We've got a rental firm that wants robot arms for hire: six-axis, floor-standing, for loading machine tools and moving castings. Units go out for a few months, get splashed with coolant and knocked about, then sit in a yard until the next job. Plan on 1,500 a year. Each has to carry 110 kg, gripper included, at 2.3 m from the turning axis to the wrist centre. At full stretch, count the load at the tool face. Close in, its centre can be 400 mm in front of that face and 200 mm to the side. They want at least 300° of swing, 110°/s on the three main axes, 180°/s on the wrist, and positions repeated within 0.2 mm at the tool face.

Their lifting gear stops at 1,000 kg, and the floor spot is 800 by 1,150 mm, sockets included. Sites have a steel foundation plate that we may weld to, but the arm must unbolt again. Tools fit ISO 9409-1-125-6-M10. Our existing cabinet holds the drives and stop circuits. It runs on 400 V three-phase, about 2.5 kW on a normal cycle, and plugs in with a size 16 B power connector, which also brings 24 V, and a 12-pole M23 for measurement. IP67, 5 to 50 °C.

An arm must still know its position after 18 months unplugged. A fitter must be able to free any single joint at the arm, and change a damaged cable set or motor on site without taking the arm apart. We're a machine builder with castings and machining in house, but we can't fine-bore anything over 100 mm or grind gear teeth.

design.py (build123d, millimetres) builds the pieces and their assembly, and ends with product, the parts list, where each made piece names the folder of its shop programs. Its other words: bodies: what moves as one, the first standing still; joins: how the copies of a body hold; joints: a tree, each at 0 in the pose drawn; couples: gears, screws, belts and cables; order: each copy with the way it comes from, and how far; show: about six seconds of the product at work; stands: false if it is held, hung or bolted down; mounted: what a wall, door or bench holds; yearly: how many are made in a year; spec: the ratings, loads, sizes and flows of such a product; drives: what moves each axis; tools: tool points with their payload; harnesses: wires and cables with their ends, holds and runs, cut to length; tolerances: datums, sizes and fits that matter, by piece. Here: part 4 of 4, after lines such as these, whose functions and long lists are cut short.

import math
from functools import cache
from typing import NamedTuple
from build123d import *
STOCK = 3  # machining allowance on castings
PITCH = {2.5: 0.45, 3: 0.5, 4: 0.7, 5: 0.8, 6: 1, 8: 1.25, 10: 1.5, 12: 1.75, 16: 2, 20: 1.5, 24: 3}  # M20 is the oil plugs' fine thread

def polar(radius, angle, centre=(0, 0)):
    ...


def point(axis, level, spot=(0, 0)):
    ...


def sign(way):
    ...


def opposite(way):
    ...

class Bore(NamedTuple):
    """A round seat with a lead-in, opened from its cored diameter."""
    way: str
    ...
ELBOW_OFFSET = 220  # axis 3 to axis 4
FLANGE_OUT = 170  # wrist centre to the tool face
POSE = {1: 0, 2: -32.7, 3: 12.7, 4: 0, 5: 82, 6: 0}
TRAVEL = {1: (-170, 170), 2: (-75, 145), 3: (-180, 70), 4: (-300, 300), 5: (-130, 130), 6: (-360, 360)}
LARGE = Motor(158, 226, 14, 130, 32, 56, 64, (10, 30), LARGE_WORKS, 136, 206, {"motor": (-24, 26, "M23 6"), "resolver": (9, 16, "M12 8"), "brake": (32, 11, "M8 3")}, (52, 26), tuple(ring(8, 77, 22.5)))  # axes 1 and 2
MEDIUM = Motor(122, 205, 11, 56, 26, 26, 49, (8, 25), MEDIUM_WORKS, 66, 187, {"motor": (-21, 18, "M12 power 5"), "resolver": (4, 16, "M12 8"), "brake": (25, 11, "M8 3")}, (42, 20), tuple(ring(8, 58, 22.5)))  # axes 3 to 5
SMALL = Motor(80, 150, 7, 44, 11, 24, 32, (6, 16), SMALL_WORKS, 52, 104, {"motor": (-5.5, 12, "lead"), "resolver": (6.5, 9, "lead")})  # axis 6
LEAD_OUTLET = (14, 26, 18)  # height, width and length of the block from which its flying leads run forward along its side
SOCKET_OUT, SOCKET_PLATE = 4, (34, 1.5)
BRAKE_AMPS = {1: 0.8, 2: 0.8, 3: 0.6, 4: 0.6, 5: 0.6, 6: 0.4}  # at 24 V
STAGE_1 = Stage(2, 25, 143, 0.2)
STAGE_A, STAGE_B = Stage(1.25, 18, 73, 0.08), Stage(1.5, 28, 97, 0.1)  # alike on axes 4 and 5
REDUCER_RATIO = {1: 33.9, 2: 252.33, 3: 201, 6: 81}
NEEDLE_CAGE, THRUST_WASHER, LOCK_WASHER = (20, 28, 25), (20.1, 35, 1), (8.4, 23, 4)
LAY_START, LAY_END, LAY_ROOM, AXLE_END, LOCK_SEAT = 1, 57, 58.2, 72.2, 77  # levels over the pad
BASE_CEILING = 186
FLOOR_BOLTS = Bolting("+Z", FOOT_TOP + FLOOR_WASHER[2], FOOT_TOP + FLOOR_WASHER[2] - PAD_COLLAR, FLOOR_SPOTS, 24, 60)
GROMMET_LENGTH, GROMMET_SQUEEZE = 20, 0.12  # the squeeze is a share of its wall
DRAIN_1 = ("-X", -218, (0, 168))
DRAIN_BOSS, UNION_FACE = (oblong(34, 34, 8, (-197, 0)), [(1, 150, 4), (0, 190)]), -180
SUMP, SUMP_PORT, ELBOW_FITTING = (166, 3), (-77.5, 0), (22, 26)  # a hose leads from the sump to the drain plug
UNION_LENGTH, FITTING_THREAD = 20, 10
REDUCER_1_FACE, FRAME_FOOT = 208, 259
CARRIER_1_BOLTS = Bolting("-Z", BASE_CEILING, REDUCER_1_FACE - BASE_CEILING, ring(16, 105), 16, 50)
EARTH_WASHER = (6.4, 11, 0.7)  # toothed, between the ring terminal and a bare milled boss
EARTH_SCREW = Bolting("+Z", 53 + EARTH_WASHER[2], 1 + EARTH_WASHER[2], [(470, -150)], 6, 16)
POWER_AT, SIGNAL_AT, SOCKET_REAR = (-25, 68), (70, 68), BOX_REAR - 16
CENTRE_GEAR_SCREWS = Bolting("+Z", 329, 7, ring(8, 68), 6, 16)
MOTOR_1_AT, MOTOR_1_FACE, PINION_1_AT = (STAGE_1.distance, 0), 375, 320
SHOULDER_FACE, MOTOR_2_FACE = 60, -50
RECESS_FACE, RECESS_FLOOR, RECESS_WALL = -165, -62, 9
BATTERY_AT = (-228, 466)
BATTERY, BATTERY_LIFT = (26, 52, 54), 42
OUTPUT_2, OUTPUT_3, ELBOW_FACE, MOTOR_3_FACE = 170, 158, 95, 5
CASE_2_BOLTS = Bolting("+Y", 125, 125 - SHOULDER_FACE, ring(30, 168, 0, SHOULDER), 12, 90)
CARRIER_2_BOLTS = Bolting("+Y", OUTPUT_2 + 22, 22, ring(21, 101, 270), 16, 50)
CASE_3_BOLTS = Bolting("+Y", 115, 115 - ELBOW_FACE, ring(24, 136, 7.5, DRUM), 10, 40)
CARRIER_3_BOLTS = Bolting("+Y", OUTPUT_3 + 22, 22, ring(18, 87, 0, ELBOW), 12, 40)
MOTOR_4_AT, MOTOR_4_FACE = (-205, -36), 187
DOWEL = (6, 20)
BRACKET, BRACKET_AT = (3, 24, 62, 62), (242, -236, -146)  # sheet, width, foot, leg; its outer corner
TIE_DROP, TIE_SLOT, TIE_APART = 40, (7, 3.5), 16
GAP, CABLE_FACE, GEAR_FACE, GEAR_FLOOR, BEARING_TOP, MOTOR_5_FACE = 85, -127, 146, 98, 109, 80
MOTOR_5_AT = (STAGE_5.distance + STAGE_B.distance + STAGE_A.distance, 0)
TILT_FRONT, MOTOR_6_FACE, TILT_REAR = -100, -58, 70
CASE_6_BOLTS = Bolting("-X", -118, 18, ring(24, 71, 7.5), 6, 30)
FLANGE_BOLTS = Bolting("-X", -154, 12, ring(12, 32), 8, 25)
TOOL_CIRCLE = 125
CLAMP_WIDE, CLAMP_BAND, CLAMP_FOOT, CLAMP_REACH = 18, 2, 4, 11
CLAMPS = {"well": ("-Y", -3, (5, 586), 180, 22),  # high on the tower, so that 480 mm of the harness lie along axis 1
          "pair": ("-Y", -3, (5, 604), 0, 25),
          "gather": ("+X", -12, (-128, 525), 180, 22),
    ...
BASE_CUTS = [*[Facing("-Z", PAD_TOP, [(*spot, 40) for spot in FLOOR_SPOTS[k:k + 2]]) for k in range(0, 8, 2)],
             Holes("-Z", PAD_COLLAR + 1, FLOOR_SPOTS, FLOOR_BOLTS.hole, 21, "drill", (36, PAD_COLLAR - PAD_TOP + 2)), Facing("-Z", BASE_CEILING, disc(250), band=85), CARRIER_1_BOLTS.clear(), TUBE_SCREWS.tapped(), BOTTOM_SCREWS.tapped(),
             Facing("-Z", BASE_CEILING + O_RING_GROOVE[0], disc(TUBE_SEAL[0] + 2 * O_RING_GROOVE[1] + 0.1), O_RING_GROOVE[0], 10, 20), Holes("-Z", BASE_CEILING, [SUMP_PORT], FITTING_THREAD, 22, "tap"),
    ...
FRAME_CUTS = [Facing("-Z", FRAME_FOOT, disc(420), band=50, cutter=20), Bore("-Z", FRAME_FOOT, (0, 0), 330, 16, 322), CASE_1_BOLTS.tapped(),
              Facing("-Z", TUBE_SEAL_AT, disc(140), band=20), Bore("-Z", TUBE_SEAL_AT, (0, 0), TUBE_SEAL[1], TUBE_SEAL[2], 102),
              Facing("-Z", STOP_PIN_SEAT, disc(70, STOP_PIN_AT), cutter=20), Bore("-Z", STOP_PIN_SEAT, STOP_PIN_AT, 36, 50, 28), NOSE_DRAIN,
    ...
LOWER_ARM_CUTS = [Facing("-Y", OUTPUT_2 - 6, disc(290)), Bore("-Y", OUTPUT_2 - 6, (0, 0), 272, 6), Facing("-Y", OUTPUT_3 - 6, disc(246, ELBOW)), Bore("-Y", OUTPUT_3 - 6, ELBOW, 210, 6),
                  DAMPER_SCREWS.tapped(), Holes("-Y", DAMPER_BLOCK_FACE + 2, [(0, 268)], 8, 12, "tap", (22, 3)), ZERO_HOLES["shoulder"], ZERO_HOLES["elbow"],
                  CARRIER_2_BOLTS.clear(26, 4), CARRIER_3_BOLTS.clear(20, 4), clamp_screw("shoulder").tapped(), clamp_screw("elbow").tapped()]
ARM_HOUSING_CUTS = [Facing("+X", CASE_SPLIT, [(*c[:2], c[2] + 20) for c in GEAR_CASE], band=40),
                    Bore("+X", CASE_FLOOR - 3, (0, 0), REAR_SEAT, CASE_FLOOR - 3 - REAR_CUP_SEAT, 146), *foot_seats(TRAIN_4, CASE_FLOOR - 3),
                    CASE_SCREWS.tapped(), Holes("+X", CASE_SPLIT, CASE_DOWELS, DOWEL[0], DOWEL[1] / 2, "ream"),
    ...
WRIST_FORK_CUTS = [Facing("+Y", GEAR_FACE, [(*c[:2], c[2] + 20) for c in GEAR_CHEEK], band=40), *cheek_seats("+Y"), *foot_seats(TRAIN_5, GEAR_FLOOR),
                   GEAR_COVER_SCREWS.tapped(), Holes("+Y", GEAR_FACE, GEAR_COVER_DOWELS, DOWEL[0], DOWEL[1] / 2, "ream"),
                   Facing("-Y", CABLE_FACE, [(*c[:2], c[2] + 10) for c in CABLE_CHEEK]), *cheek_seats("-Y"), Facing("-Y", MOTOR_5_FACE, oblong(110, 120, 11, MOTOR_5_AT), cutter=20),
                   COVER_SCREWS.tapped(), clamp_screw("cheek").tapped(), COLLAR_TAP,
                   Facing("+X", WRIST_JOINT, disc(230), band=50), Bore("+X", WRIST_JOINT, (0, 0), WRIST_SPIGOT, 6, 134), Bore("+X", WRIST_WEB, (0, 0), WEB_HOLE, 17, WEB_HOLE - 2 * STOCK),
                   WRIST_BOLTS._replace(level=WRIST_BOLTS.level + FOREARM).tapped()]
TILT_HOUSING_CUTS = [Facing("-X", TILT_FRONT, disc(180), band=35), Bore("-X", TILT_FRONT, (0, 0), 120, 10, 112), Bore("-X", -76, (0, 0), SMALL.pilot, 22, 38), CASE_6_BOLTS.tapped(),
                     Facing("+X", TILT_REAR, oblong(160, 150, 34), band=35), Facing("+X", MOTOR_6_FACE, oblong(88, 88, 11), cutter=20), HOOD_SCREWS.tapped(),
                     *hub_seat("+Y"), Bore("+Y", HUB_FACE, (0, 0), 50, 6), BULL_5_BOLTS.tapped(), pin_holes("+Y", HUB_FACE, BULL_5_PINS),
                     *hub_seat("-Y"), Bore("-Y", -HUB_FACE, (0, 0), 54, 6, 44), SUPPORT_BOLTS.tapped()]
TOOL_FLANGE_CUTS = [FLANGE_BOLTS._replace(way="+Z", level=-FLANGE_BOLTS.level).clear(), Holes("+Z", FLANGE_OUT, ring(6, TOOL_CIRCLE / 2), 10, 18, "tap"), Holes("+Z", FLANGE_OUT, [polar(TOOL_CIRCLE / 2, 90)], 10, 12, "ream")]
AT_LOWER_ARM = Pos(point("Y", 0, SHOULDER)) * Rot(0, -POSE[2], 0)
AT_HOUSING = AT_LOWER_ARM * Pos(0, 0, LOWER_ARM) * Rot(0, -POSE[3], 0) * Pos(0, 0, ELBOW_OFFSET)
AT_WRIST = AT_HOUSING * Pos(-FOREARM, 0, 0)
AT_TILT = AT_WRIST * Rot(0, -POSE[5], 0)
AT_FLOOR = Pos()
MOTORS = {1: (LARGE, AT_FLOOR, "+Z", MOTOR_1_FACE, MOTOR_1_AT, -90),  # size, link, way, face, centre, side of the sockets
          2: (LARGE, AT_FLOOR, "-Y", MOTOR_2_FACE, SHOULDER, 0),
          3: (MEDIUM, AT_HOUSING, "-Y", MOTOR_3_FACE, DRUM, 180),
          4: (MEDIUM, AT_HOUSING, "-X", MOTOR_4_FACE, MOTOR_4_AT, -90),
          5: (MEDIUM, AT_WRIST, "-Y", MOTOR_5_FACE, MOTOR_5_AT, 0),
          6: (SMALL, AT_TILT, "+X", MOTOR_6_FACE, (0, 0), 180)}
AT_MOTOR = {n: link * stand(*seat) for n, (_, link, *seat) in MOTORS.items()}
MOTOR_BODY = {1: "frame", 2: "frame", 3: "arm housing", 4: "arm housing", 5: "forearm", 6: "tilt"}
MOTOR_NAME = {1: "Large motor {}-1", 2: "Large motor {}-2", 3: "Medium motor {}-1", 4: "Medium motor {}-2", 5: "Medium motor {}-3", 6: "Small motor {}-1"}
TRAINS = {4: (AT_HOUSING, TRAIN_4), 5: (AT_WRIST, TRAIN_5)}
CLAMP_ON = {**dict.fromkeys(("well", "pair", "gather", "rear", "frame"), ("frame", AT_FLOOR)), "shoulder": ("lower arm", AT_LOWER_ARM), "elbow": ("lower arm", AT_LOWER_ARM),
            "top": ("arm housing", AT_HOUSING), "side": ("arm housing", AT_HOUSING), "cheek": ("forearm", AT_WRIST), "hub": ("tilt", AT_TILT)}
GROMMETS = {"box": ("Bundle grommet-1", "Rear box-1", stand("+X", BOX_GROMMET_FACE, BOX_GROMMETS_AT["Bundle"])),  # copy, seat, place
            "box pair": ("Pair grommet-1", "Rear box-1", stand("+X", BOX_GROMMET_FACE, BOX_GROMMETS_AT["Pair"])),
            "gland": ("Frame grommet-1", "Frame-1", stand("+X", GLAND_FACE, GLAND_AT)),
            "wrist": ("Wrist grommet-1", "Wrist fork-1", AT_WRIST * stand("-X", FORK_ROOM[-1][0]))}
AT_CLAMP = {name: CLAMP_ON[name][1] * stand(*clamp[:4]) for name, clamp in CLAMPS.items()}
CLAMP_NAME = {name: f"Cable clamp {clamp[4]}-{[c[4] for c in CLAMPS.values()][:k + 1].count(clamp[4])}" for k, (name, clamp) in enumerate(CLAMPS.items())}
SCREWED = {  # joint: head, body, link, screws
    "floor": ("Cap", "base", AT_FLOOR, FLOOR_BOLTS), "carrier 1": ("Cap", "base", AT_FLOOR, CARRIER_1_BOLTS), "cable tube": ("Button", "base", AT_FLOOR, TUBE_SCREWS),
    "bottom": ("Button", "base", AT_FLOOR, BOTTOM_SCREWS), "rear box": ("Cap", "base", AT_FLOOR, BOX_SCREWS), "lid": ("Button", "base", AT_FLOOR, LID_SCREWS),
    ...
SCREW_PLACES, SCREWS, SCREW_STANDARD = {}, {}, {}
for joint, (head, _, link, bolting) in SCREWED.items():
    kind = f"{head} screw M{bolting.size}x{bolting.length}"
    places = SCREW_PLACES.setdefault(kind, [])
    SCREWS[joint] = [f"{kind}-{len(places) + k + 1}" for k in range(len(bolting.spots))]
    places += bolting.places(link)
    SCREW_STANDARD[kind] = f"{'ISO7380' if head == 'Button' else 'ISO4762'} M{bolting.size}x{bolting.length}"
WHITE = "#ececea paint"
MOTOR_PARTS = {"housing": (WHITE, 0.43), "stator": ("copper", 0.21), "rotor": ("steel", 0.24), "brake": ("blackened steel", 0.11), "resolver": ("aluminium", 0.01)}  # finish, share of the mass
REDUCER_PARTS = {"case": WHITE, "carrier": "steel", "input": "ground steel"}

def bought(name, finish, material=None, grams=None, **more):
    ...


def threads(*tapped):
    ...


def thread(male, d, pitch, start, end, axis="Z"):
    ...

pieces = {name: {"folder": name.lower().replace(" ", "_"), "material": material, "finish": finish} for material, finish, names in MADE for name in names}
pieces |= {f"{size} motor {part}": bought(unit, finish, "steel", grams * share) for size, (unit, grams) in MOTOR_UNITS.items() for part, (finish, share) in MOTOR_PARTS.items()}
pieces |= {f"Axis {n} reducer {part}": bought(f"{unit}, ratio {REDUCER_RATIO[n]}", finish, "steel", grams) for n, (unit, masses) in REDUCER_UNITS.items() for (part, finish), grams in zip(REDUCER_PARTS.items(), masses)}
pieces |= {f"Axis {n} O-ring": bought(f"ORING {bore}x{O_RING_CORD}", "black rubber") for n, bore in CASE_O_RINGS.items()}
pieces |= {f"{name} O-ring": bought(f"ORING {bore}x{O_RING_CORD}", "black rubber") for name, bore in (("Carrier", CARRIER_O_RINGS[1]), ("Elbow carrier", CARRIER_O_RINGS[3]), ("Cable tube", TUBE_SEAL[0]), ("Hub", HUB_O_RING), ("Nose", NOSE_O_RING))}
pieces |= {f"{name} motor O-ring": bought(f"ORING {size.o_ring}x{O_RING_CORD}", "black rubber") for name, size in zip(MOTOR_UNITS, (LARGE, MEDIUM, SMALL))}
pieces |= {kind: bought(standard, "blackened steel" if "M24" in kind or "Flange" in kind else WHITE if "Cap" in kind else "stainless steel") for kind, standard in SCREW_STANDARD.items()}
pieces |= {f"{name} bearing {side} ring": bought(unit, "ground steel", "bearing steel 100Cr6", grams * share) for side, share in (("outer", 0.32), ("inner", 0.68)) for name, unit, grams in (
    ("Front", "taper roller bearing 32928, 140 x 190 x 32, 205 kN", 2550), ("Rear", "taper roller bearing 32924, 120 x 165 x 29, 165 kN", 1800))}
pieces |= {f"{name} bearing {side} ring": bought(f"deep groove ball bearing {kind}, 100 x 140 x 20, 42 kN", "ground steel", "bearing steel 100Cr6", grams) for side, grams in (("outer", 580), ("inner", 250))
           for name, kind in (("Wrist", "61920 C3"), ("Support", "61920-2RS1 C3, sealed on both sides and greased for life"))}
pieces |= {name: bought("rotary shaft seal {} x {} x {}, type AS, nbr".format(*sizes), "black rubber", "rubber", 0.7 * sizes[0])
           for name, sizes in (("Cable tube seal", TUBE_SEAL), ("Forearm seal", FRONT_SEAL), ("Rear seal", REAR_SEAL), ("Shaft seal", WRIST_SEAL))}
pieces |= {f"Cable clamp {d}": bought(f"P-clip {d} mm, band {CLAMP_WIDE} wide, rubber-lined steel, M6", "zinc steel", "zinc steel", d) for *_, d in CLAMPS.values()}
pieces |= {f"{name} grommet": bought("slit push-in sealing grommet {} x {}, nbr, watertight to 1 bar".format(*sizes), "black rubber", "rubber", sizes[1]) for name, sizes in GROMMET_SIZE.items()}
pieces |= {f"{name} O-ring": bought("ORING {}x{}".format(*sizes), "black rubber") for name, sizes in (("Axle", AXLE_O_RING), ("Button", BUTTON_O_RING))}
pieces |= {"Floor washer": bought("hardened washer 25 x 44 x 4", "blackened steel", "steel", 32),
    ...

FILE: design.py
           "Thrust washer": bought("hardened thrust washer AS 2035, 20 x 35 x 1", "ground steel", "spring steel", 5),
           "Axle washer": bought("hardened clamping washer DIN 6340 {} x {} x {}".format(*LOCK_WASHER), WHITE, "steel", 11),
           "Oil plug": bought("magnetic oil plug M20 x 1.5 with O-ring", "blackened steel", "steel", 80, threads=[thread(True, 20, 1.5, 0, -10)]),
           "Drain elbow": bought("swivelling push-in elbow M10 for 8 mm oil hose, sealing thread", "nickel", "brass", 50, threads=[thread(True, FITTING_THREAD, 1.5, 0, -FITTING_THREAD)]),
           "Drain union": bought("straight push-in fitting M10 for 8 mm oil hose, sealing thread", "nickel", "brass", 25, threads=[thread(True, FITTING_THREAD, 1.5, 0, -FITTING_THREAD)]),
           "Dowel": bought("ISO2338 {}x{}".format(*DOWEL), "ground steel")}
for name, cuts in {"Large motor housing": [LARGE.cover_screws.tapped()], "Medium motor housing": [MEDIUM.cover_screws.tapped()], "Axis 1 reducer input": [CENTRE_GEAR_SCREWS.tapped()],
                   "Axis 1 reducer carrier": [CARRIER_1_BOLTS.tapped()], "Axis 2 reducer carrier": [CARRIER_2_BOLTS.tapped()], "Axis 3 reducer carrier": [CARRIER_3_BOLTS.tapped()],
                   "Axis 6 reducer carrier": [FLANGE_BOLTS.tapped()], "Tool flange": TOOL_FLANGE_CUTS}.items():
    pieces[name]["threads"] = threads(*cuts)
pieces["Cap screw M24x60"]["threads"] = [thread(True, FLOOR_BOLTS.size, PITCH[FLOOR_BOLTS.size], 0, -FLOOR_BOLTS.length)]
pieces["Battery holder"]["flexible"] = True


# ================================================================ Bodies, joints and drives
def many(name, *numbers):
    return [f"{name}-{n}" for n in numbers]


def one(*names):
    return [f"{name}-1" for name in names]


def of_motor(n, *parts):
    return [MOTOR_NAME[n].format(part) for part in parts]


def of_reducer(n):
    return [f"Axis {n} reducer {part}-1" for part in REDUCER_PARTS]


def bearing(name):
    return [f"{name} bearing {side} ring-1" for side in ("outer", "inner")]


def of_lay(n, stage):
    """Pinion, wheel and the two needle cages of the first or second lay gear of axis n, and the number of its axle."""
    k = 2 * (n - 4) + LAYS.index(stage) + 1
    return [f"{stage.title()} lay {part}-{n - 3}" for part in ("pinion", "wheel")] + many("Needle cage", 2 * k - 1, 2 * k), k


def spot_on(link, *place):
    return [round(v, 3) for v in (link * Pos(*place)).position]


def way_on(link, *way):
    return [round(v, 6) for v in ((link * Pos(*way)).position - link.position).normalized()]


LAYS = ["first", "second"]
FLOOR_PADS, POSTS = many("Floor pad", *range(1, 9)), many("Board post", 1, 2, 3, 4)
SLEEVES, DISTANCE_RINGS = one("Front seal sleeve", "Rear seal sleeve"), many("Distance ring", *range(1, 8))
BRAKE_BUTTONS, BUTTON_O_RINGS, BUTTON_NUTS = (many(name, *MOTORS) for name in ("Brake button", "Button O-ring", "Button nut"))
bodies = {"base": one("Base", "Axis 1 reducer carrier"),
          "frame": one("Frame", "Axis 1 reducer case", "Axis 1 O-ring", "Axis 2 reducer case", "Axis 2 O-ring", "Cable tube seal", "Stop pin", "Set screw", "Measurement cover", "Measurement gasket", "Battery gasket", "Battery hatch",
                       "Battery holder", "Battery", "Brake release board", "Measurement board", "Vent", "Cover grip", "Frame grommet")
          + DISTANCE_RINGS + BRAKE_BUTTONS + BUTTON_O_RINGS + BUTTON_NUTS + POSTS + many("Board spacer", 1, 2, 3, 4) + many("Oil plug", 2, 8, 9),
          "lower arm": one("Lower arm", "Axis 2 reducer carrier", "Axis 3 reducer carrier", "Elbow carrier O-ring") + many("Stop damper", 1, 2, 3, 4) + ["Carrier O-ring-2"],
          "arm housing": one("Arm housing", "Axis 3 reducer case", "Axis 3 O-ring", "Seal carrier", "Nose O-ring", "Forearm seal", "Front bearing outer ring", "Rear bearing outer ring", "Gear case cover",
                             "Cable guide ring", "Cable cap", "Cable bracket", "Rear seal") + many("Oil plug", 3, 4, 5, 10) + many("Dowel", 1, 2),
          "forearm": one("Forearm tube", "Front bearing inner ring", "Rear bearing inner ring", "Tube shim", "Axis 4 gear", "Hatch gasket", "Forearm hatch", "Wrist fork", "Wrist gasket", "Wrist cover", "Wrist gear cover",
                         "Wrist grommet", "Wrist bearing outer ring", "Support bearing outer ring") + SLEEVES + many("Drive pin", 1, 2) + many("Post seal", 1, 2) + many("Shaft seal", 1, 2) + many("Oil plug", 6, 7) + many("Dowel", 3, 4),
          "tilt": one("Tilt housing", "Axis 5 gear", "Sealing cap", "Support shaft", "Wrist shim", "Hood gasket", "Motor 6 hood", "Axis 6 reducer case", "Axis 6 O-ring",
                      "Wrist bearing inner ring", "Support bearing inner ring") + many("Hub O-ring", 1, 2) + many("Drive pin", 3, 4),
          "flange": one("Tool flange", "Axis 6 reducer carrier"),
          "centre gear": one("Centre gear", "Axis 1 reducer input")}
for n in TRAINS:
    for stage in LAYS:
        bodies[f"{stage} lay {n}"], k = of_lay(n, stage)
        bodies[MOTOR_BODY[n]] += [f"{name}-{k}" for name in ("Lay axle", "Axle O-ring", "Axle washer")] + many("Thrust washer", 2 * k - 1, 2 * k)
PINION_OF = {1: "Axis 1 pinion-1", 2: "Axis 2 reducer input-1", 3: "Axis 3 reducer input-1", 4: "Wrist pinion-1", 5: "Wrist pinion-2", 6: "Axis 6 reducer input-1"}
for n in MOTORS:
    bodies[f"rotor {n}"] = [*of_motor(n, "rotor"), PINION_OF[n]]
    bodies[MOTOR_BODY[n]] += of_motor(n, "housing", "stator", "brake", "resolver", "O-ring", *["cover"] * (n < 6))
for name, (body, _) in CLAMP_ON.items():
    bodies[body].append(CLAMP_NAME[name])
for joint, (_, body, *_) in SCREWED.items():
    bodies[body] += SCREWS[joint]

AXIS = {1: (AT_FLOOR, "+Z"), 2: (AT_LOWER_ARM, "-Y"), 3: (AT_HOUSING * Pos(0, 0, -ELBOW_OFFSET), "-Y"), 4: (AT_HOUSING, "-X"), 5: (AT_WRIST, "-Y"), 6: (AT_TILT, "-X")}
CHAIN = ["base", "frame", "lower arm", "arm housing", "forearm", "tilt", "flange"]


def hinge(name, on, moves, n, level, spot=(0, 0)):
    """A hinge on axis n, or beside it and parallel."""
    link, way = AXIS[n]
    return {"name": name, "type": "hinge", "on": on, "moves": moves, "at": spot_on(link, *point(way, level, spot)), "axis": way_on(link, *point(way, sign(way)))}


# The controller keeps these ranges. Two degrees beyond them, axis 1 meets its stop pin and axes 2 and 3 their dampers.
joints = [hinge(f"axis {n}", CHAIN[n - 1], CHAIN[n], n, level) | {"range": [round(end - POSE[n], 1) for end in TRAVEL[n]]}
          for n, level in {1: FRAME_FOOT, 2: CASE_2_BOLTS.level, 3: CASE_3_BOLTS.level, 4: 0, 5: 0, 6: CASE_6_BOLTS.level}.items()]
joints += [hinge(name, on, name, *place) for name, on, *place in (
    ("centre gear", "frame", 1, PINION_1_AT), ("rotor 1", "frame", 1, MOTOR_1_FACE, MOTOR_1_AT), ("rotor 2", "frame", 2, MOTOR_2_FACE), ("rotor 3", "arm housing", 3, MOTOR_3_FACE),
    ("rotor 4", "arm housing", 4, MOTOR_4_FACE, MOTOR_4_AT), ("rotor 5", "forearm", 5, MOTOR_5_FACE, MOTOR_5_AT), ("rotor 6", "tilt", 6, MOTOR_6_FACE),
    *[(f"{stage} lay {n}", MOTOR_BODY[n], n, train.level + LAY_ROOM / 2, getattr(train, stage)) for n, (_, train) in TRAINS.items() for stage in LAYS])]
couples = [{"follows": f"rotor {n}" if n > 1 else "centre gear", "drive": f"axis {n}", "ratio": -ratio if MOTOR_BODY[n] == CHAIN[n] else ratio, "between": one(f"Axis {n} reducer input", f"Axis {n} reducer {'carrier' if n > 1 else 'case'}"), "unit": True}
           for n, ratio in REDUCER_RATIO.items()]
meshes = [("rotor 1", "centre gear", STAGE_1, PINION_OF[1], "Centre gear-1")]
for k, (n, (_, train)) in enumerate(TRAINS.items(), 1):
    meshes += [(f"second lay {n}", f"axis {n}", train.last, f"Second lay pinion-{k}", f"Axis {n} gear-1"),
               (f"first lay {n}", f"second lay {n}", STAGE_B, f"First lay pinion-{k}", f"Second lay wheel-{k}"),
               (f"rotor {n}", f"first lay {n}", STAGE_A, PINION_OF[n], f"First lay wheel-{k}")]
couples += [{"follows": follows, "drive": drive, "ratio": -stage.ratio, "between": [pinion, wheel]} for follows, drive, stage, pinion, wheel in meshes]
# Rated torque is borne without end up to the motor's rated speed; top speed and peak torque are for the seconds of a move.
RATINGS = {1: (3100, 7750, 140), 2: (6300, 15700, 125), 3: (2400, 6000, 140), 4: (690, 1500, 250), 5: (700, 1500, 200), 6: (290, 720, 250)}  # N m rated and peak, degrees a second

drives = [{"joint": f"axis {n}", "by": of_motor(n, "stator", "rotor"), "rated": rated, "peak": peak, "speed": speed, "brake": True} for n, (rated, peak, speed) in RATINGS.items()]

joins = [[PINION_OF[n], *of_motor(n, "rotor"), "press"] for n in MOTORS]
joins += [[sleeve, "Forearm tube-1", "press"] for sleeve in SLEEVES]
joins += [[*bodies[f"{stage} lay {n}"][:2], "weld"] for n in TRAINS for stage in LAYS]
joins += [[*one(seal, seat), "press"] for seal, seat in (("Dust seal", "Axis 1 reducer carrier"), ("Cable tube seal", "Frame"), ("Forearm seal", "Seal carrier"), ("Rear seal", "Gear case cover"), ("Sealing cap", "Axis 5 gear"))]
joins += [[copy, seat, "press"] for copy, seat, _ in GROMMETS.values()]
for name, housing, shaft in (("Front", "Arm housing", "Forearm tube"), ("Rear", "Arm housing", "Forearm tube"), ("Wrist", "Wrist fork", "Axis 5 gear"), ("Support", "Wrist fork", "Support shaft")):
    joins += [[ring_copy, seat, "press"] for ring_copy, seat in zip(bearing(name), one(housing, shaft))]
joins += [[copy, f"{seat}-1", "press"] for seat, pressed in (("Wrist fork", many("Shaft seal", 1, 2) + many("Dowel", 3, 4)), ("Arm housing", many("Dowel", 1, 2)),
                                                             ("Forearm tube", many("Drive pin", 1, 2)), ("Tilt housing", many("Drive pin", 3, 4))) for copy in pressed]
# The gear covers and the rear box are screwed down metal to metal, on a film of anaerobic flange sealant
joins += [[*one(cover, housing), "glue"] for cover, housing in (("Gear case cover", "Arm housing"), ("Wrist gear cover", "Wrist fork"), ("Rear box", "Base"))]
joins += [[post, "Measurement cover-1", "press"] for post in POSTS] + [[button, "Brake release board-1", "solder"] for button in BRAKE_BUTTONS] + [["Battery-1", "Battery holder-1", "clamp"], ["Vent-1", "Measurement cover-1", "snap"], ["Cover grip-1", "Measurement cover-1", "glue"]]


# ================================================================ Order of assembly
def put(what, way=None, travel=60, link=AT_FLOOR):
    what = [what] if isinstance(what, str) else what
    return {"put": what, **({"from": way_on(link, *point(way, sign(way))), "travel": travel} if way else {})}


def screw(joint, travel=0):
    _, _, link, bolting = SCREWED[joint]
    return put(SCREWS[joint], bolting.way, travel or bolting.length + 2, link)


def fit(what, joint, travel=80):
    """Puts something on from the side of its screws, and screws it down."""
    _, _, link, bolting = SCREWED[joint]
    return [put(what, bolting.way, travel, link), screw(joint)]


def group(name, *steps):
    return {"group": name, "steps": list(steps)}


def fit_motor(n):
    at = AT_MOTOR[n]
    cover = fit(of_motor(n, "cover"), f"motor cover {n}") if n < 6 else []
    return [group(f"motor {n}", put(of_motor(n, *MOTOR_PARTS)), put(of_motor(n, "O-ring"), "-Z", 70, at), put(PINION_OF[n], "-Z", 70, at)), *fit(f"@motor {n}", f"motor {n}", 300), *cover]


def fit_reducer(n, away, *more):
    """An input gear that sits on a motor's shaft comes loose with its reducer, and goes in with the motor."""
    link, parts = SCREWED[f"case {n}"][2], [part for part in of_reducer(n) if part != PINION_OF[n]]
    return [group(f"reducer {n}", put(parts), put(f"Axis {n} O-ring-1", away, 90, link), *more), *fit(f"@reducer {n}", f"case {n}", 160)]


def fit_clamp(name):
    return [fit(CLAMP_NAME[name], f"{name} clamp", 30)[0], screw(f"{name} clamp", 60)]


def fit_lay(n, stage):
    (link, train), ((pinion, wheel, *cages), k), name = TRAINS[n], of_lay(n, stage), f"{stage} lay {n}"
    way, back = train.way, opposite(train.way)
    return [group(f"axle {k}", put(f"Lay axle-{k}"), put(f"Axle O-ring-{k}", way, 20, link)), put(f"@axle {k}", way, 90, link), put(f"Thrust washer-{2 * k - 1}", way, 90, link),
            group(name, put(pinion), put(wheel, back if stage == "first" else way, 60, link), put(cages[0], back, 40, link), put(cages[1], way, 40, link)),
            put(f"@{name}", way, 90, link), put(f"Thrust washer-{2 * k}", way, 30, link)]


order = [  # built on a stand that leaves the underside free
    group("turret", put("Frame-1"), put("Cable tube seal-1", "-Z", 120), *fit_reducer(1, "+Z", *fit("Centre gear-1", "centre gear")), put("Carrier O-ring-1", "-Z"), put("Stop pin-1", "-Z"), put("Set screw-1", "-Y")),
    put("Base-1"), put("Dust seal-1", "+Z"), put("@turret", "+Z", 100), screw("carrier 1"), put("Cable tube O-ring-1", "-Z"), *fit("Cable tube-1", "cable tube", 360),
    put("Oil plug-1", "-X", 20), put("Drain union-1", "+X", 20), put("Drain elbow-1", "-Z", 20), put("Rear box-1", "+X", 80), screw("rear box", 80),
    group("panel", put("Connector panel-1"), *fit("Power socket-1", "power"), *fit("Signal socket-1", "signal")), put("Panel gasket-1", "+X"), *fit("@panel", "panel"),
    *fit("Battery holder-1", "holder", 120), put(many("Oil plug", 2, 9), "-Y", 20), put("Oil plug-8", "+Z", 20),
    *fit_motor(1), *fit_reducer(2, "-Y"), put("Carrier O-ring-2", "+Y"),
    group("lower arm", put("Lower arm-1"), *fit(many("Stop damper", 1, 2, 3, 4), "dampers")), *fit("@lower arm", "carrier 2", 140), *fit_motor(2),
    group("upper arm", put("Arm housing-1"), put(bearing("Front"), "-X", 60, AT_HOUSING),
          group("seal carrier", put("Seal carrier-1"), put("Forearm seal-1", "+X", 30, AT_HOUSING), put("Nose O-ring-1", "+X", 30, AT_HOUSING)), *fit("@seal carrier", "nose"),
          group("forearm tube", put("Forearm tube-1"), put(SLEEVES[0], "+X", 520, AT_HOUSING), put(SLEEVES[1], "+X", 30, AT_HOUSING)),
          put("@forearm tube", "-X", 520, AT_HOUSING), put(bearing("Rear"), "+X", 130, AT_HOUSING), put("Tube shim-1", "+X", 100, AT_HOUSING),
          *fit("Axis 4 gear-1", "axis 4 gear", 100), put(many("Drive pin", 1, 2), "+X", 100, AT_HOUSING), *fit_lay(4, "first"), *fit_lay(4, "second"), put(many("Dowel", 1, 2), "+X", 20, AT_HOUSING),
          *fit("Gear case cover-1", "gear case"), *fit(many("Axle washer", 1, 2), "axles 4", 20), put("Rear seal-1", "+X", 30, AT_HOUSING), put(many("Oil plug", 4, 5), "+X", 20, AT_HOUSING), *fit("Cable guide ring-1", "guide"),
          *fit("Cable bracket-1", "bracket"), *fit_reducer(3, "-Y"), put("Elbow carrier O-ring-1", "+Y"), put(many("Oil plug", 3, 10), "-Y", 20)),
    put("@upper arm", "-Y", 100), screw("carrier 3"), *fit_motor(3), *fit_motor(4),
    group("tilt", put("Tilt housing-1"), *fit_reducer(6, "+X"), *fit("Tool flange-1", "flange"), put("Hub O-ring-1", "+Y", 20), put("Hub O-ring-2", "-Y", 20)),
    # Each wrist bearing is pressed on its journal at the bench, by its inner ring. With the fork at 80 C, the outer rings then slide in with 0.09 mm of play.
    group("axis 5 gear", put("Axis 5 gear-1"), put(bearing("Wrist"), "-Y")),
    group("support shaft", put("Support shaft-1"), put("Wrist shim-1", "+Y"), put(bearing("Support"), "+Y")),
    group("wrist", put("Wrist fork-1"), put("Shaft seal-1", "+Y", 80), put("Shaft seal-2", "-Y", 80),
          put("@tilt", "-X", 260, AT_TILT), *fit("@axis 5 gear", "axis 5 gear"), *fit("@support shaft", "support"), put(many("Drive pin", 3, 4), "+Y", 90), put("Sealing cap-1", "+Y"),
          *fit_lay(5, "first"), *fit_lay(5, "second"), put(many("Dowel", 3, 4), "+Y", 20),
          *fit("Wrist gear cover-1", "gear cover"), *fit(many("Axle washer", 3, 4), "axles 5", 20), put(many("Oil plug", 6, 7), "+Y", 20), *fit_motor(5),
          *fit_motor(6), put("Hood gasket-1", "+X", 50, AT_TILT), *fit("Motor 6 hood-1", "hood"), *fit_clamp("hub"), *fit_clamp("cheek")),
    put("@wrist", "-X", 60, AT_HOUSING), *[screw("wrist") | {"put": SCREWS["wrist"][k:k + 3]} for k in range(0, 12, 3)],
    # The harness comes finished from its board. It is fed from the rear box to the wrist with its plugs ahead, and is changed the same way; clamps and grommets close on it afterwards.
    put("Earth washer-1", "+Z", 160), screw("earth", 180), put(one("Bundle grommet", "Pair grommet", "Frame grommet"), "+X", 30),
    {"put": one("Wrist grommet"), "path": [Vector(way_on(AT_WRIST, -1, 0, 0)) * 55, [0, -180, 0]]},
    *[step for name in ("well", "pair", "gather", "rear", "frame", "shoulder", "elbow", "top", "side") for step in fit_clamp(name)],
    group("boards", put("Measurement cover-1"), put("Cover grip-1", "-Y", 20), screw("test port"), put(POSTS, "-Y", 30), put("Vent-1", "-Y", 20), put(BUTTON_O_RINGS, "-Y", 30), put(BRAKE_BUTTONS, "-Y", 30), put(BUTTON_NUTS, "+Y", 30),
          put("Brake release board-1", "+Y", 40), put(many("Board spacer", 1, 2, 3, 4), "+Y", 20), *fit("Measurement board-1", "boards")),
    put("Measurement gasket-1", "-Y", 30), put(DISTANCE_RINGS[:5], "-Y", 20), put("Battery-1", "-Y", 90), *fit("@boards", "plate", 160),
    put("Battery gasket-1", "-Y", 30), put(DISTANCE_RINGS[5:], "-Y", 20), *fit("Battery hatch-1", "battery"),
    put(["Wrist gasket-1", *many("Post seal", 1, 2)], "-Y"), *fit("Wrist cover-1", "wrist cover"), put("Hatch gasket-1", "-Y"), *fit("Forearm hatch-1", "hatch"), *fit("Cable cap-1", "cap"),
    put("Lid gasket-1", "+Z"), *fit("Box lid-1", "lid"), *fit("Bottom plate-1", "bottom", 20), put(FLOOR_PADS, "-Z", 30),
    *[{"put": pair, "path": [[0, 0, lift], point("Z", 0, polar(400, 45 + 90 * k))]} for k in range(4)
      for pair, lift in ((many("Floor washer", 2 * k + 1, 2 * k + 2), 30), (SCREWS["floor"][2 * k:2 * k + 2], 70))]]

# ================================================================ Wiring where it runs inside
# Drives and both stop circuits are in the cabinet; its stop button cuts motor power and the brake signal.
# Power socket: 400 V from six drives, each motor on a screened four-core cable, with the current of its axis's rated torque;
#   24 V, 3.8 A and the release signal to the brake release board, which feeds each brake by a two-core cable, with a plug of its own on motors 1 to 5.
# Signal socket: 24 V, 0.2 A and RS-485 to the measurement board, which reads each resolver by a screened six-core cable.
# Earth: from the bar on the power socket's leading contact to each motor, and to a screw of its own in the rear box.
# Screens: of motor cables on that bar and at the motor; of resolver and bus cables on the measurement board's ground.
# Battery: 7.2 V to the measurement board, for the turn counts.
MOTOR_CABLE = {1: (4, 16), 2: (6, 25), 3: (2.5, 10.8), 4: (1.5, 8.1), 5: (1.5, 9.5), 6: (0.75, 3.2)}  # mm2, A
CABLE_D = {0.75: 6.9, 1.5: 8.5, 2.5: 10.1, 4: 11.9, 6: 13.9}
INLINE_PLUGS, INLINE_AT = {"motor": ("Mini-Fit 2x4", -126), "resolver": ("Micro-Fit 2x4", -108)}, (226, -70)  # motor 6 is plugged in under the wrist cover: kind and y; x and z
RISE = {"well": [(250, 34, 62), (130, 22, 45), (50, 16, 60), (8, 12, 110), (-6, 10, 220), (-10, 4, 360)],  # from the rear box into the cable tube
        "pair": [(250, -34, 62), (140, -22, 45), (60, -16, 60), (18, -14, 110), (6, -14, 220), (14, -12, 360)]}
PLUG_EXIT = {1: (2, 0, -4), 3: (0, 1, 1), 4: (-1, 0, 0), 5: (0, 1, 0)}
PHASES = {"U": "brown", "V": "black", "W": "grey"}
TORSION = "torsion robot cable"  # bears 360 degrees a metre each way
COILED = "for endless bending at 5 diameters"  # the leads of motor 6 wind up to a radius of 37.5 mm round axis 5


def lead(link, *places):
    return [spot_on(link, *place) for place in places]


def tied(*via):
    return {"via": via, "cover": "ties"}


def hold(link, place, along, **more):
    return {"at": spot_on(link, *place), "along": way_on(link, *along), **more}


def resolver_cores(n, pins, far_pins=range(1, 8)):
    """Three pairs and the screen. Resolvers 1 to 3 share one exciting bridge, and 4 to 6 the other."""
    bridge = "AB"[n > 3]
    nets = (f"EXCITE_{bridge}P", f"SIN{n}", f"COS{n}", f"EXCITE_{bridge}N", "GND", "GND", "GND")
    return [[net, str(a), str(b), colour, 0.02 * net.startswith("EXCITE")] for net, a, b, colour in zip(nets, pins, far_pins, ("white", "green", "grey", "brown", "yellow", "pink", "screen"))]


def motor_cable(n, start, end, pins, far_pins=(1, 2, 3, 4, "shell")):
    """Three phases, earth and the screen."""
    mm2, amps = MOTOR_CABLE[n]
    cores = [*[(f"{net}{n}", colour, amps) for net, colour in PHASES.items()], ("PE", "green-yellow", 0), ("PE", "screen 0.75 mm2", 0)]
    return {"kind": f"4x{mm2} screened {TORSION} 600 V", "d": CABLE_D[mm2], "from": start, "to": end, "cores": [[net, str(a), str(b), *core] for (net, *core), a, b in zip(cores, pins, far_pins)]}


def brake_cores(n, pins, far_pins):
    return [[net, str(a), str(b), colour, BRAKE_AMPS[n]] for net, a, b, colour in zip((f"BRAKE{n}", "0V_BRAKE"), pins, far_pins, ("red", "blue"))]


def on_motor(n, socket):
    size, link, *_ = MOTORS[n]
    y, _, by = size.sockets[socket]
    if size is SMALL:
        return {"on": of_motor(n, "housing")[0], "by": by, "at": spot_on(AT_MOTOR[n], (size.side + LEAD_OUTLET[0]) / 2, y, size.socket_level - SOCKET_OUT), "out": way_on(AT_MOTOR[n], 0, 0, -1), "row": way_on(AT_MOTOR[n], 0, 1, 0)}
    return {"on": of_motor(n, "housing")[0], "by": by, "at": spot_on(AT_MOTOR[n], size.side / 2 + SOCKET_OUT, y, size.socket_level), "out": way_on(AT_MOTOR[n], 1, 0, 0),
            **({"exit": way_on(link, *PLUG_EXIT[n])} if n in PLUG_EXIT else {"row": way_on(AT_MOTOR[n], 0, 0, 1)})}


def inline(name, side, mate):
    kind, y = INLINE_PLUGS[name]
    return {"by": kind, "body": "forearm", "mates": mate, "at": spot_on(AT_WRIST, *point("Y", y, INLINE_AT)), "out": way_on(AT_WRIST, side, 0, 0), "row": way_on(AT_WRIST, 0, 1, 0)}


ends = {"power": {"on": "Power socket-1", "by": "heavy-duty 35", "amps": 40, "at": point("X", SOCKET_REAR, POWER_AT), "out": [-1, 0, 0], "row": [0, 1, 0]},
        "signal": {"on": "Signal socket-1", "by": "M23 12", "at": point("X", SOCKET_REAR, SIGNAL_AT), "out": [-1, 0, 0]},
        "earth": {"on": SCREWS["earth"][0], "by": "ring M6", "at": point("Z", EARTH_SCREW.joint + EARTH_WASHER[2], *EARTH_SCREW.spots), "out": [0, 1, 0], "row": [0, 0, 1]}}
ends |= {name: {"board": f"{board} board-1", "ref": ref, "out": [1, 0, 0], "keyed": "labelled"} for name, board, ref in (
    ("brake supply", "Brake release", "J1"), ("brakes", "Brake release", "J2"), ("bus", "Measurement", "J1"), ("arm resolvers", "Measurement", "J2"), ("wrist resolvers", "Measurement", "J3"))}
brake_amps = round(sum(BRAKE_AMPS.values()), 1)
cables = [{"kind": f"4x0.75 {TORSION}", "from": "power", "to": "brake supply",
           "cores": [["+24V_BRAKE", "19", "1", "red", brake_amps], ["RELEASE", "20", "2", "orange", brake_amps], ["0V_BRAKE", "21", "3", "blue", brake_amps / 2], ["0V_BRAKE", "22", "4", "black", brake_amps / 2]]},
          {"kind": f"4x0.25 screened twisted pair {TORSION}", "from": "signal", "to": "bus",
           "cores": [["+24V", "1", "1", "red", 0.2], ["BUS_A", "2", "2", "green", 0.05], ["GND", "3", "4", "black", 0.2], ["BUS_B", "4", "5", "yellow", 0.05], ["GND", "5", "3", "screen", 0]]}]
INLINE_PINS = (1, 2, 3, 4, 8)
BRAKE_KIND, RESOLVER_KIND = f"2x0.5 {TORSION}", f"6x0.25 screened twisted pair {TORSION}"
for n, (size, *_) in MOTORS.items():
    if size is SMALL:
        ends |= {f"{name} {n}": inline(name, 1, f"Motor 6.{name} plug") for name in size.sockets}
    else:
        ends |= {f"{name} {n}": on_motor(n, name) | {"keyed": "coded for its axis"} for name in size.sockets}
    place = (n - 1) % 3
    cables += [motor_cable(n, "power", f"motor {n}", (*range(3 * n - 2, 3 * n + 1), f"PE{n}", f"screen{n}"), *[INLINE_PINS] * (size is SMALL)),
               {"kind": BRAKE_KIND, "from": "brakes", "to": f"brake {n}" if n < 6 else "motor 6", "cores": brake_cores(n, (n + 6, n), (1, 3) if n < 6 else (5, 6))},
               {"kind": RESOLVER_KIND, "from": "arm resolvers" if n < 4 else "wrist resolvers", "to": f"resolver {n}",
                "cores": resolver_cores(n, [*[3 * place + pin for pin in (1, 2, 3, 12, 13, 14)], (10, 11, 21)[place]])}]
ends["motor 2"] |= {"amps": 35, "mm2": 6}  # M23 power contacts for 6 mm2

clamped = {name: hold(AT_CLAMP[name], (CLAMP_REACH + bundle / 2, 0, CLAMP_BAND + bundle / 2), (0, 1, 0), by=CLAMP_NAME[name]) for name, (*_, bundle) in CLAMPS.items()}
lead_holds = {name: clamped.pop(name) for name in ("cheek", "hub")}
holds = clamped | {name: hold(place, (0, 0, -GROMMET_LENGTH / 2), (0, 0, 1), by=copy) for name, (copy, _, place) in GROMMETS.items()}
holds |= {"loop": hold(AT_FLOOR, (205, -142, 362), (8, 5, -2)),
          "bracket": hold(AT_HOUSING, Vector(BRACKET_AT) + (0, 12.5, -TIE_DROP), (1, 0, 0), tie="Cable bracket-1")}
runs = [["power", 190, "box"], ["signal", 178, "box"], ["power", 172, "box pair"], ["power", 175, "earth"],
        # The two heavy cables lie apart from the bundle, to keep cool; each is in a braid against rubbing, and twists with axis 1.
        *[{"via": [start, length, *lead(AT_FLOOR, *RISE[end]), end], "cover": "braid"} for start, length, end in (("box", 850, "well"), ("box pair", 850, "pair"))],
        tied("well", 272, *lead(AT_FLOOR, (-15, -35, 642), (-8, -85, 662), (0, -140, 625)), "gather", 290, *lead(AT_FLOOR, (30, -150, 465), (95, -145, 435), (150, -156, 396)), "loop"),
        ["pair", 665, *lead(AT_FLOOR, (16, -42, 670), (-10, -100, 684), (-20, -150, 620), (0, -174, 530), (60, -180, 472), (140, -160, 470), (178, -135, 510)), "motor 1"],
        *[["gland", length, *lead(AT_FLOOR, (50, -145, 455), (140, -145, 460), (x - 5, -122, 490), (x, -112, 530)), f"{end} 1"] for end, x, length in (("resolver", 204, 330), ("brake", 224, 355))],
        ["pair", 405, *lead(AT_FLOOR, (28, -42, 670), (24, -105, 690), (14, -190, 648), (-30, -248, 606)), "motor 2"],
        *[["gland", length, *lead(AT_FLOOR, (25, -150, 470), (25, -195, 520), (0, -225, z - 45), (-60, -250, z)), f"{end} 2"] for end, z, length in (("resolver", 632, 365), ("brake", 654, 395))],
        tied("gland", 300, *lead(AT_FLOOR, (25, -140, 444), (75, -185, 388), (145, -192, 352)), "loop"),
        *[["gland", length, end] for end, length in (("brake supply", 101), ("brakes", 94), ("bus", 104), ("arm resolvers", 84), ("wrist resolvers", 85))],
        tied("loop", 370, *lead(AT_FLOOR, (275, -60, 352), (280, 50, 352), (230, 122, 356)), "rear", 210, *lead(AT_FLOOR, (125, 192, 358), (55, 170, 372)), "frame"),
        ["frame", 590, *lead(AT_FLOOR, (-120, 270, 385), (-240, 320, 440), (-300, 285, 525), (-272, 236, 605)), "shoulder"],  # loop over axis 2
        tied("shoulder", 890, *lead(AT_LOWER_ARM, (0, 223, 180), (20, 195, 500), (0, 238, 860)), "elbow"),
        ["elbow", 780, *lead(AT_HOUSING, (25, 275, -130), (15, 350, 10), (-80, 320, 125), (-160, 170, 140)), "top"],  # loop over axis 3
        tied("top", 280, *lead(AT_HOUSING, (-128, -32, 127), (-94, -108, 78)), "side"),
        *[["side", length, *lead(AT_HOUSING, (-100, y, -80)), f"{end} 3"] for end, y, length in (("motor", -140, 215), ("resolver", -128, 240), ("brake", -116, 265))],
        *[["side", length, *lead(AT_HOUSING, (-92, -160 + k / 2, -65), (-75, -198 + k, -118)), f"{end} 4"] for end, k, length in (("motor", 18, 185), ("resolver", -6, 215), ("brake", -26, 235))],
        tied("side", 455, *lead(AT_HOUSING, (-66, -128, -72), (-20, -140, -132), (70, -175, -150), (150, -212, -174)), "bracket"),
        ["bracket", 1290, *lead(AT_HOUSING, (310, -208, -180), (350, -140, -126), (352, -60, -54), (325, -12, -10), (270, 0, 0), (-300, 0, -30)), "wrist"],  # 880 of it lie along axis 4 and twist
        *[["wrist", length, *lead(AT_WRIST, (385, -14, k)), f"{end} 5"] for end, k, length in (("motor", -14, 146), ("resolver", 3, 147), ("brake", 18, 152))],
        *[["wrist", length, *lead(AT_WRIST, (395, -8, -25), (340, -45, -70), (280, y + 25, -71)), f"{end} 6"] for (end, (_, y)), length in zip(INLINE_PLUGS.items(), (273, 263))]]
harnesses = [{"name": "Arm", "after": "Earth washer-1", "ends": ends, "holds": holds, "runs": runs, "cables": cables, "wires": [["PE", "power.PE", "earth", "6 mm2 green-yellow"]]},
             {"name": "Motor 6", "after": "@motor 6", "holds": lead_holds,
              "ends": {name: on_motor(6, name) for name in SMALL.sockets} | {f"{name} plug": inline(name, -1, f"Arm.{name} 6") for name in SMALL.sockets},
              "runs": [*[["cheek", length, f"{name} plug"] for name, length in zip(SMALL.sockets, (70, 78))],
                       ["cheek", 570, *lead(AT_WRIST, (90, -133, -67), *[point("Y", -138, polar(78 - 4.5 * k, 270 - 45 * k)) for k in range(7)]), "hub"],  # coils round axis 5
                       *[["hub", length, *lead(AT_TILT, (-22, -134, 32), (0, -116, 20 + k), (6, -76, k)), name] for name, k, length in (("motor", 4, 158), ("resolver", -4, 166))]],
              "cables": [cable | {"kind": f"{cable['kind']}, {COILED}"} for cable in (
                         motor_cable(6, "motor plug", "motor", INLINE_PINS),
                         {"kind": BRAKE_KIND, "from": "motor plug", "to": "motor", "cores": brake_cores(6, (5, 6), (5, 6))},
                         {"kind": RESOLVER_KIND, "from": "resolver plug", "to": "resolver", "cores": resolver_cores(6, range(1, 8))})]},
             {"name": "Oil drain", "after": "Drain elbow-1",
              "ends": {"sump": {"on": "Drain elbow-1", "by": "fitting", "at": [SUMP_PORT[0] - ELBOW_FITTING[0], 0, BASE_CEILING - ELBOW_FITTING[1]], "out": [-1, 0, 0]},
                       "plug": {"on": "Drain union-1", "by": "fitting", "at": point("X", UNION_FACE + UNION_LENGTH, DRAIN_1[2]), "out": [1, 0, 0]}},
              "runs": [["sump", 62, "plug"]],
              "cables": [{"kind": "PU hose 8x6", "d": 8, "from": "sump", "to": "plug"}]},
             {"name": "Battery", "after": "Battery-1",
              "ends": {"cell": {"on": "Battery-1", "by": "JST XH 2", "at": point("Y", RECESS_FLOOR - BATTERY_LIFT, BATTERY_AT) - (0, 0, 22), "out": [0, 1, 0], "row": [1, 0, 0]},
                       "board": {"board": "Measurement board-1", "ref": "J4"}},
              "runs": [["cell", 160, [-215, -74, 434], [-165, -74, 436], "board"]],  # long enough to unplug the battery outside its hatch
              "wires": [["VBAT", "cell.1", "board.1", "AWG24 red", 0.02], ["GND", "cell.2", "board.2", "AWG24 black", 0.02]]}]

BORED = {"Base": BASE_CUTS, "Frame": FRAME_CUTS, "Lower arm": LOWER_ARM_CUTS, "Arm housing": ARM_HOUSING_CUTS, "Wrist fork": WRIST_FORK_CUTS, "Tilt housing": TILT_HOUSING_CUTS}
tolerances = {name: {"general": "ISO 2768-mK", "features": [{"at": point(cut.way, cut.level - sign(cut.way) * cut.depth / 2, cut.centre), "d": cut.d, "size": "H7"} for cut in cuts if isinstance(cut, Bore) and cut.depth > STOCK]}
              for name, cuts in BORED.items()}

product = {
    "name": "Six-axis industrial robot arm, 110 kg, 2.3 m",
    "yearly": 1500,
    "pieces": pieces,
    "bodies": bodies,
    "joins": joins,
    "joints": joints,
    "couples": couples,
    "drives": drives,
    "tools": [{"on": "Tool flange-1", "at": spot_on(AT_TILT, -FLANGE_OUT, 0, 0), "payload_kg": 110}],
    "harnesses": harnesses,
    "order": order,
    "tolerances": tolerances,
    "show": [{"move": {"axis 1": -40, "axis 2": 70, "axis 3": 0, "axis 5": -42}, "seconds": 1.5},
             {"move": {"axis 1": 20, "axis 2": 25, "axis 3": -15, "axis 5": 15, "axis 6": 90}, "seconds": 1},
             {"move": {"axis 1": 135, "axis 2": 55, "axis 3": -35, "axis 4": 90, "axis 5": -40, "axis 6": 180}, "seconds": 1.8},
             {"move": {f"axis {n}": 0 for n in POSE}, "seconds": 1.8}],
    "stands": False,
    "mounted": FLOOR_PADS,  # welded to the foundation plate; twice the peak moment of axis 2 pulls 21 kN at a pad
    # IP67 holds for all that is live or oiled: motors, plugs, rear box, measurement box, wrist and gear rooms. The ways between them carry jacketed cable only, and drain.
    "spec": {"grams": 830000, "volts": 400, "watts": 2500, "ip": 67, "celsius": [5, 50], "mates": [["Tool flange-1", f"PCD {TOOL_CIRCLE}"]]},
}
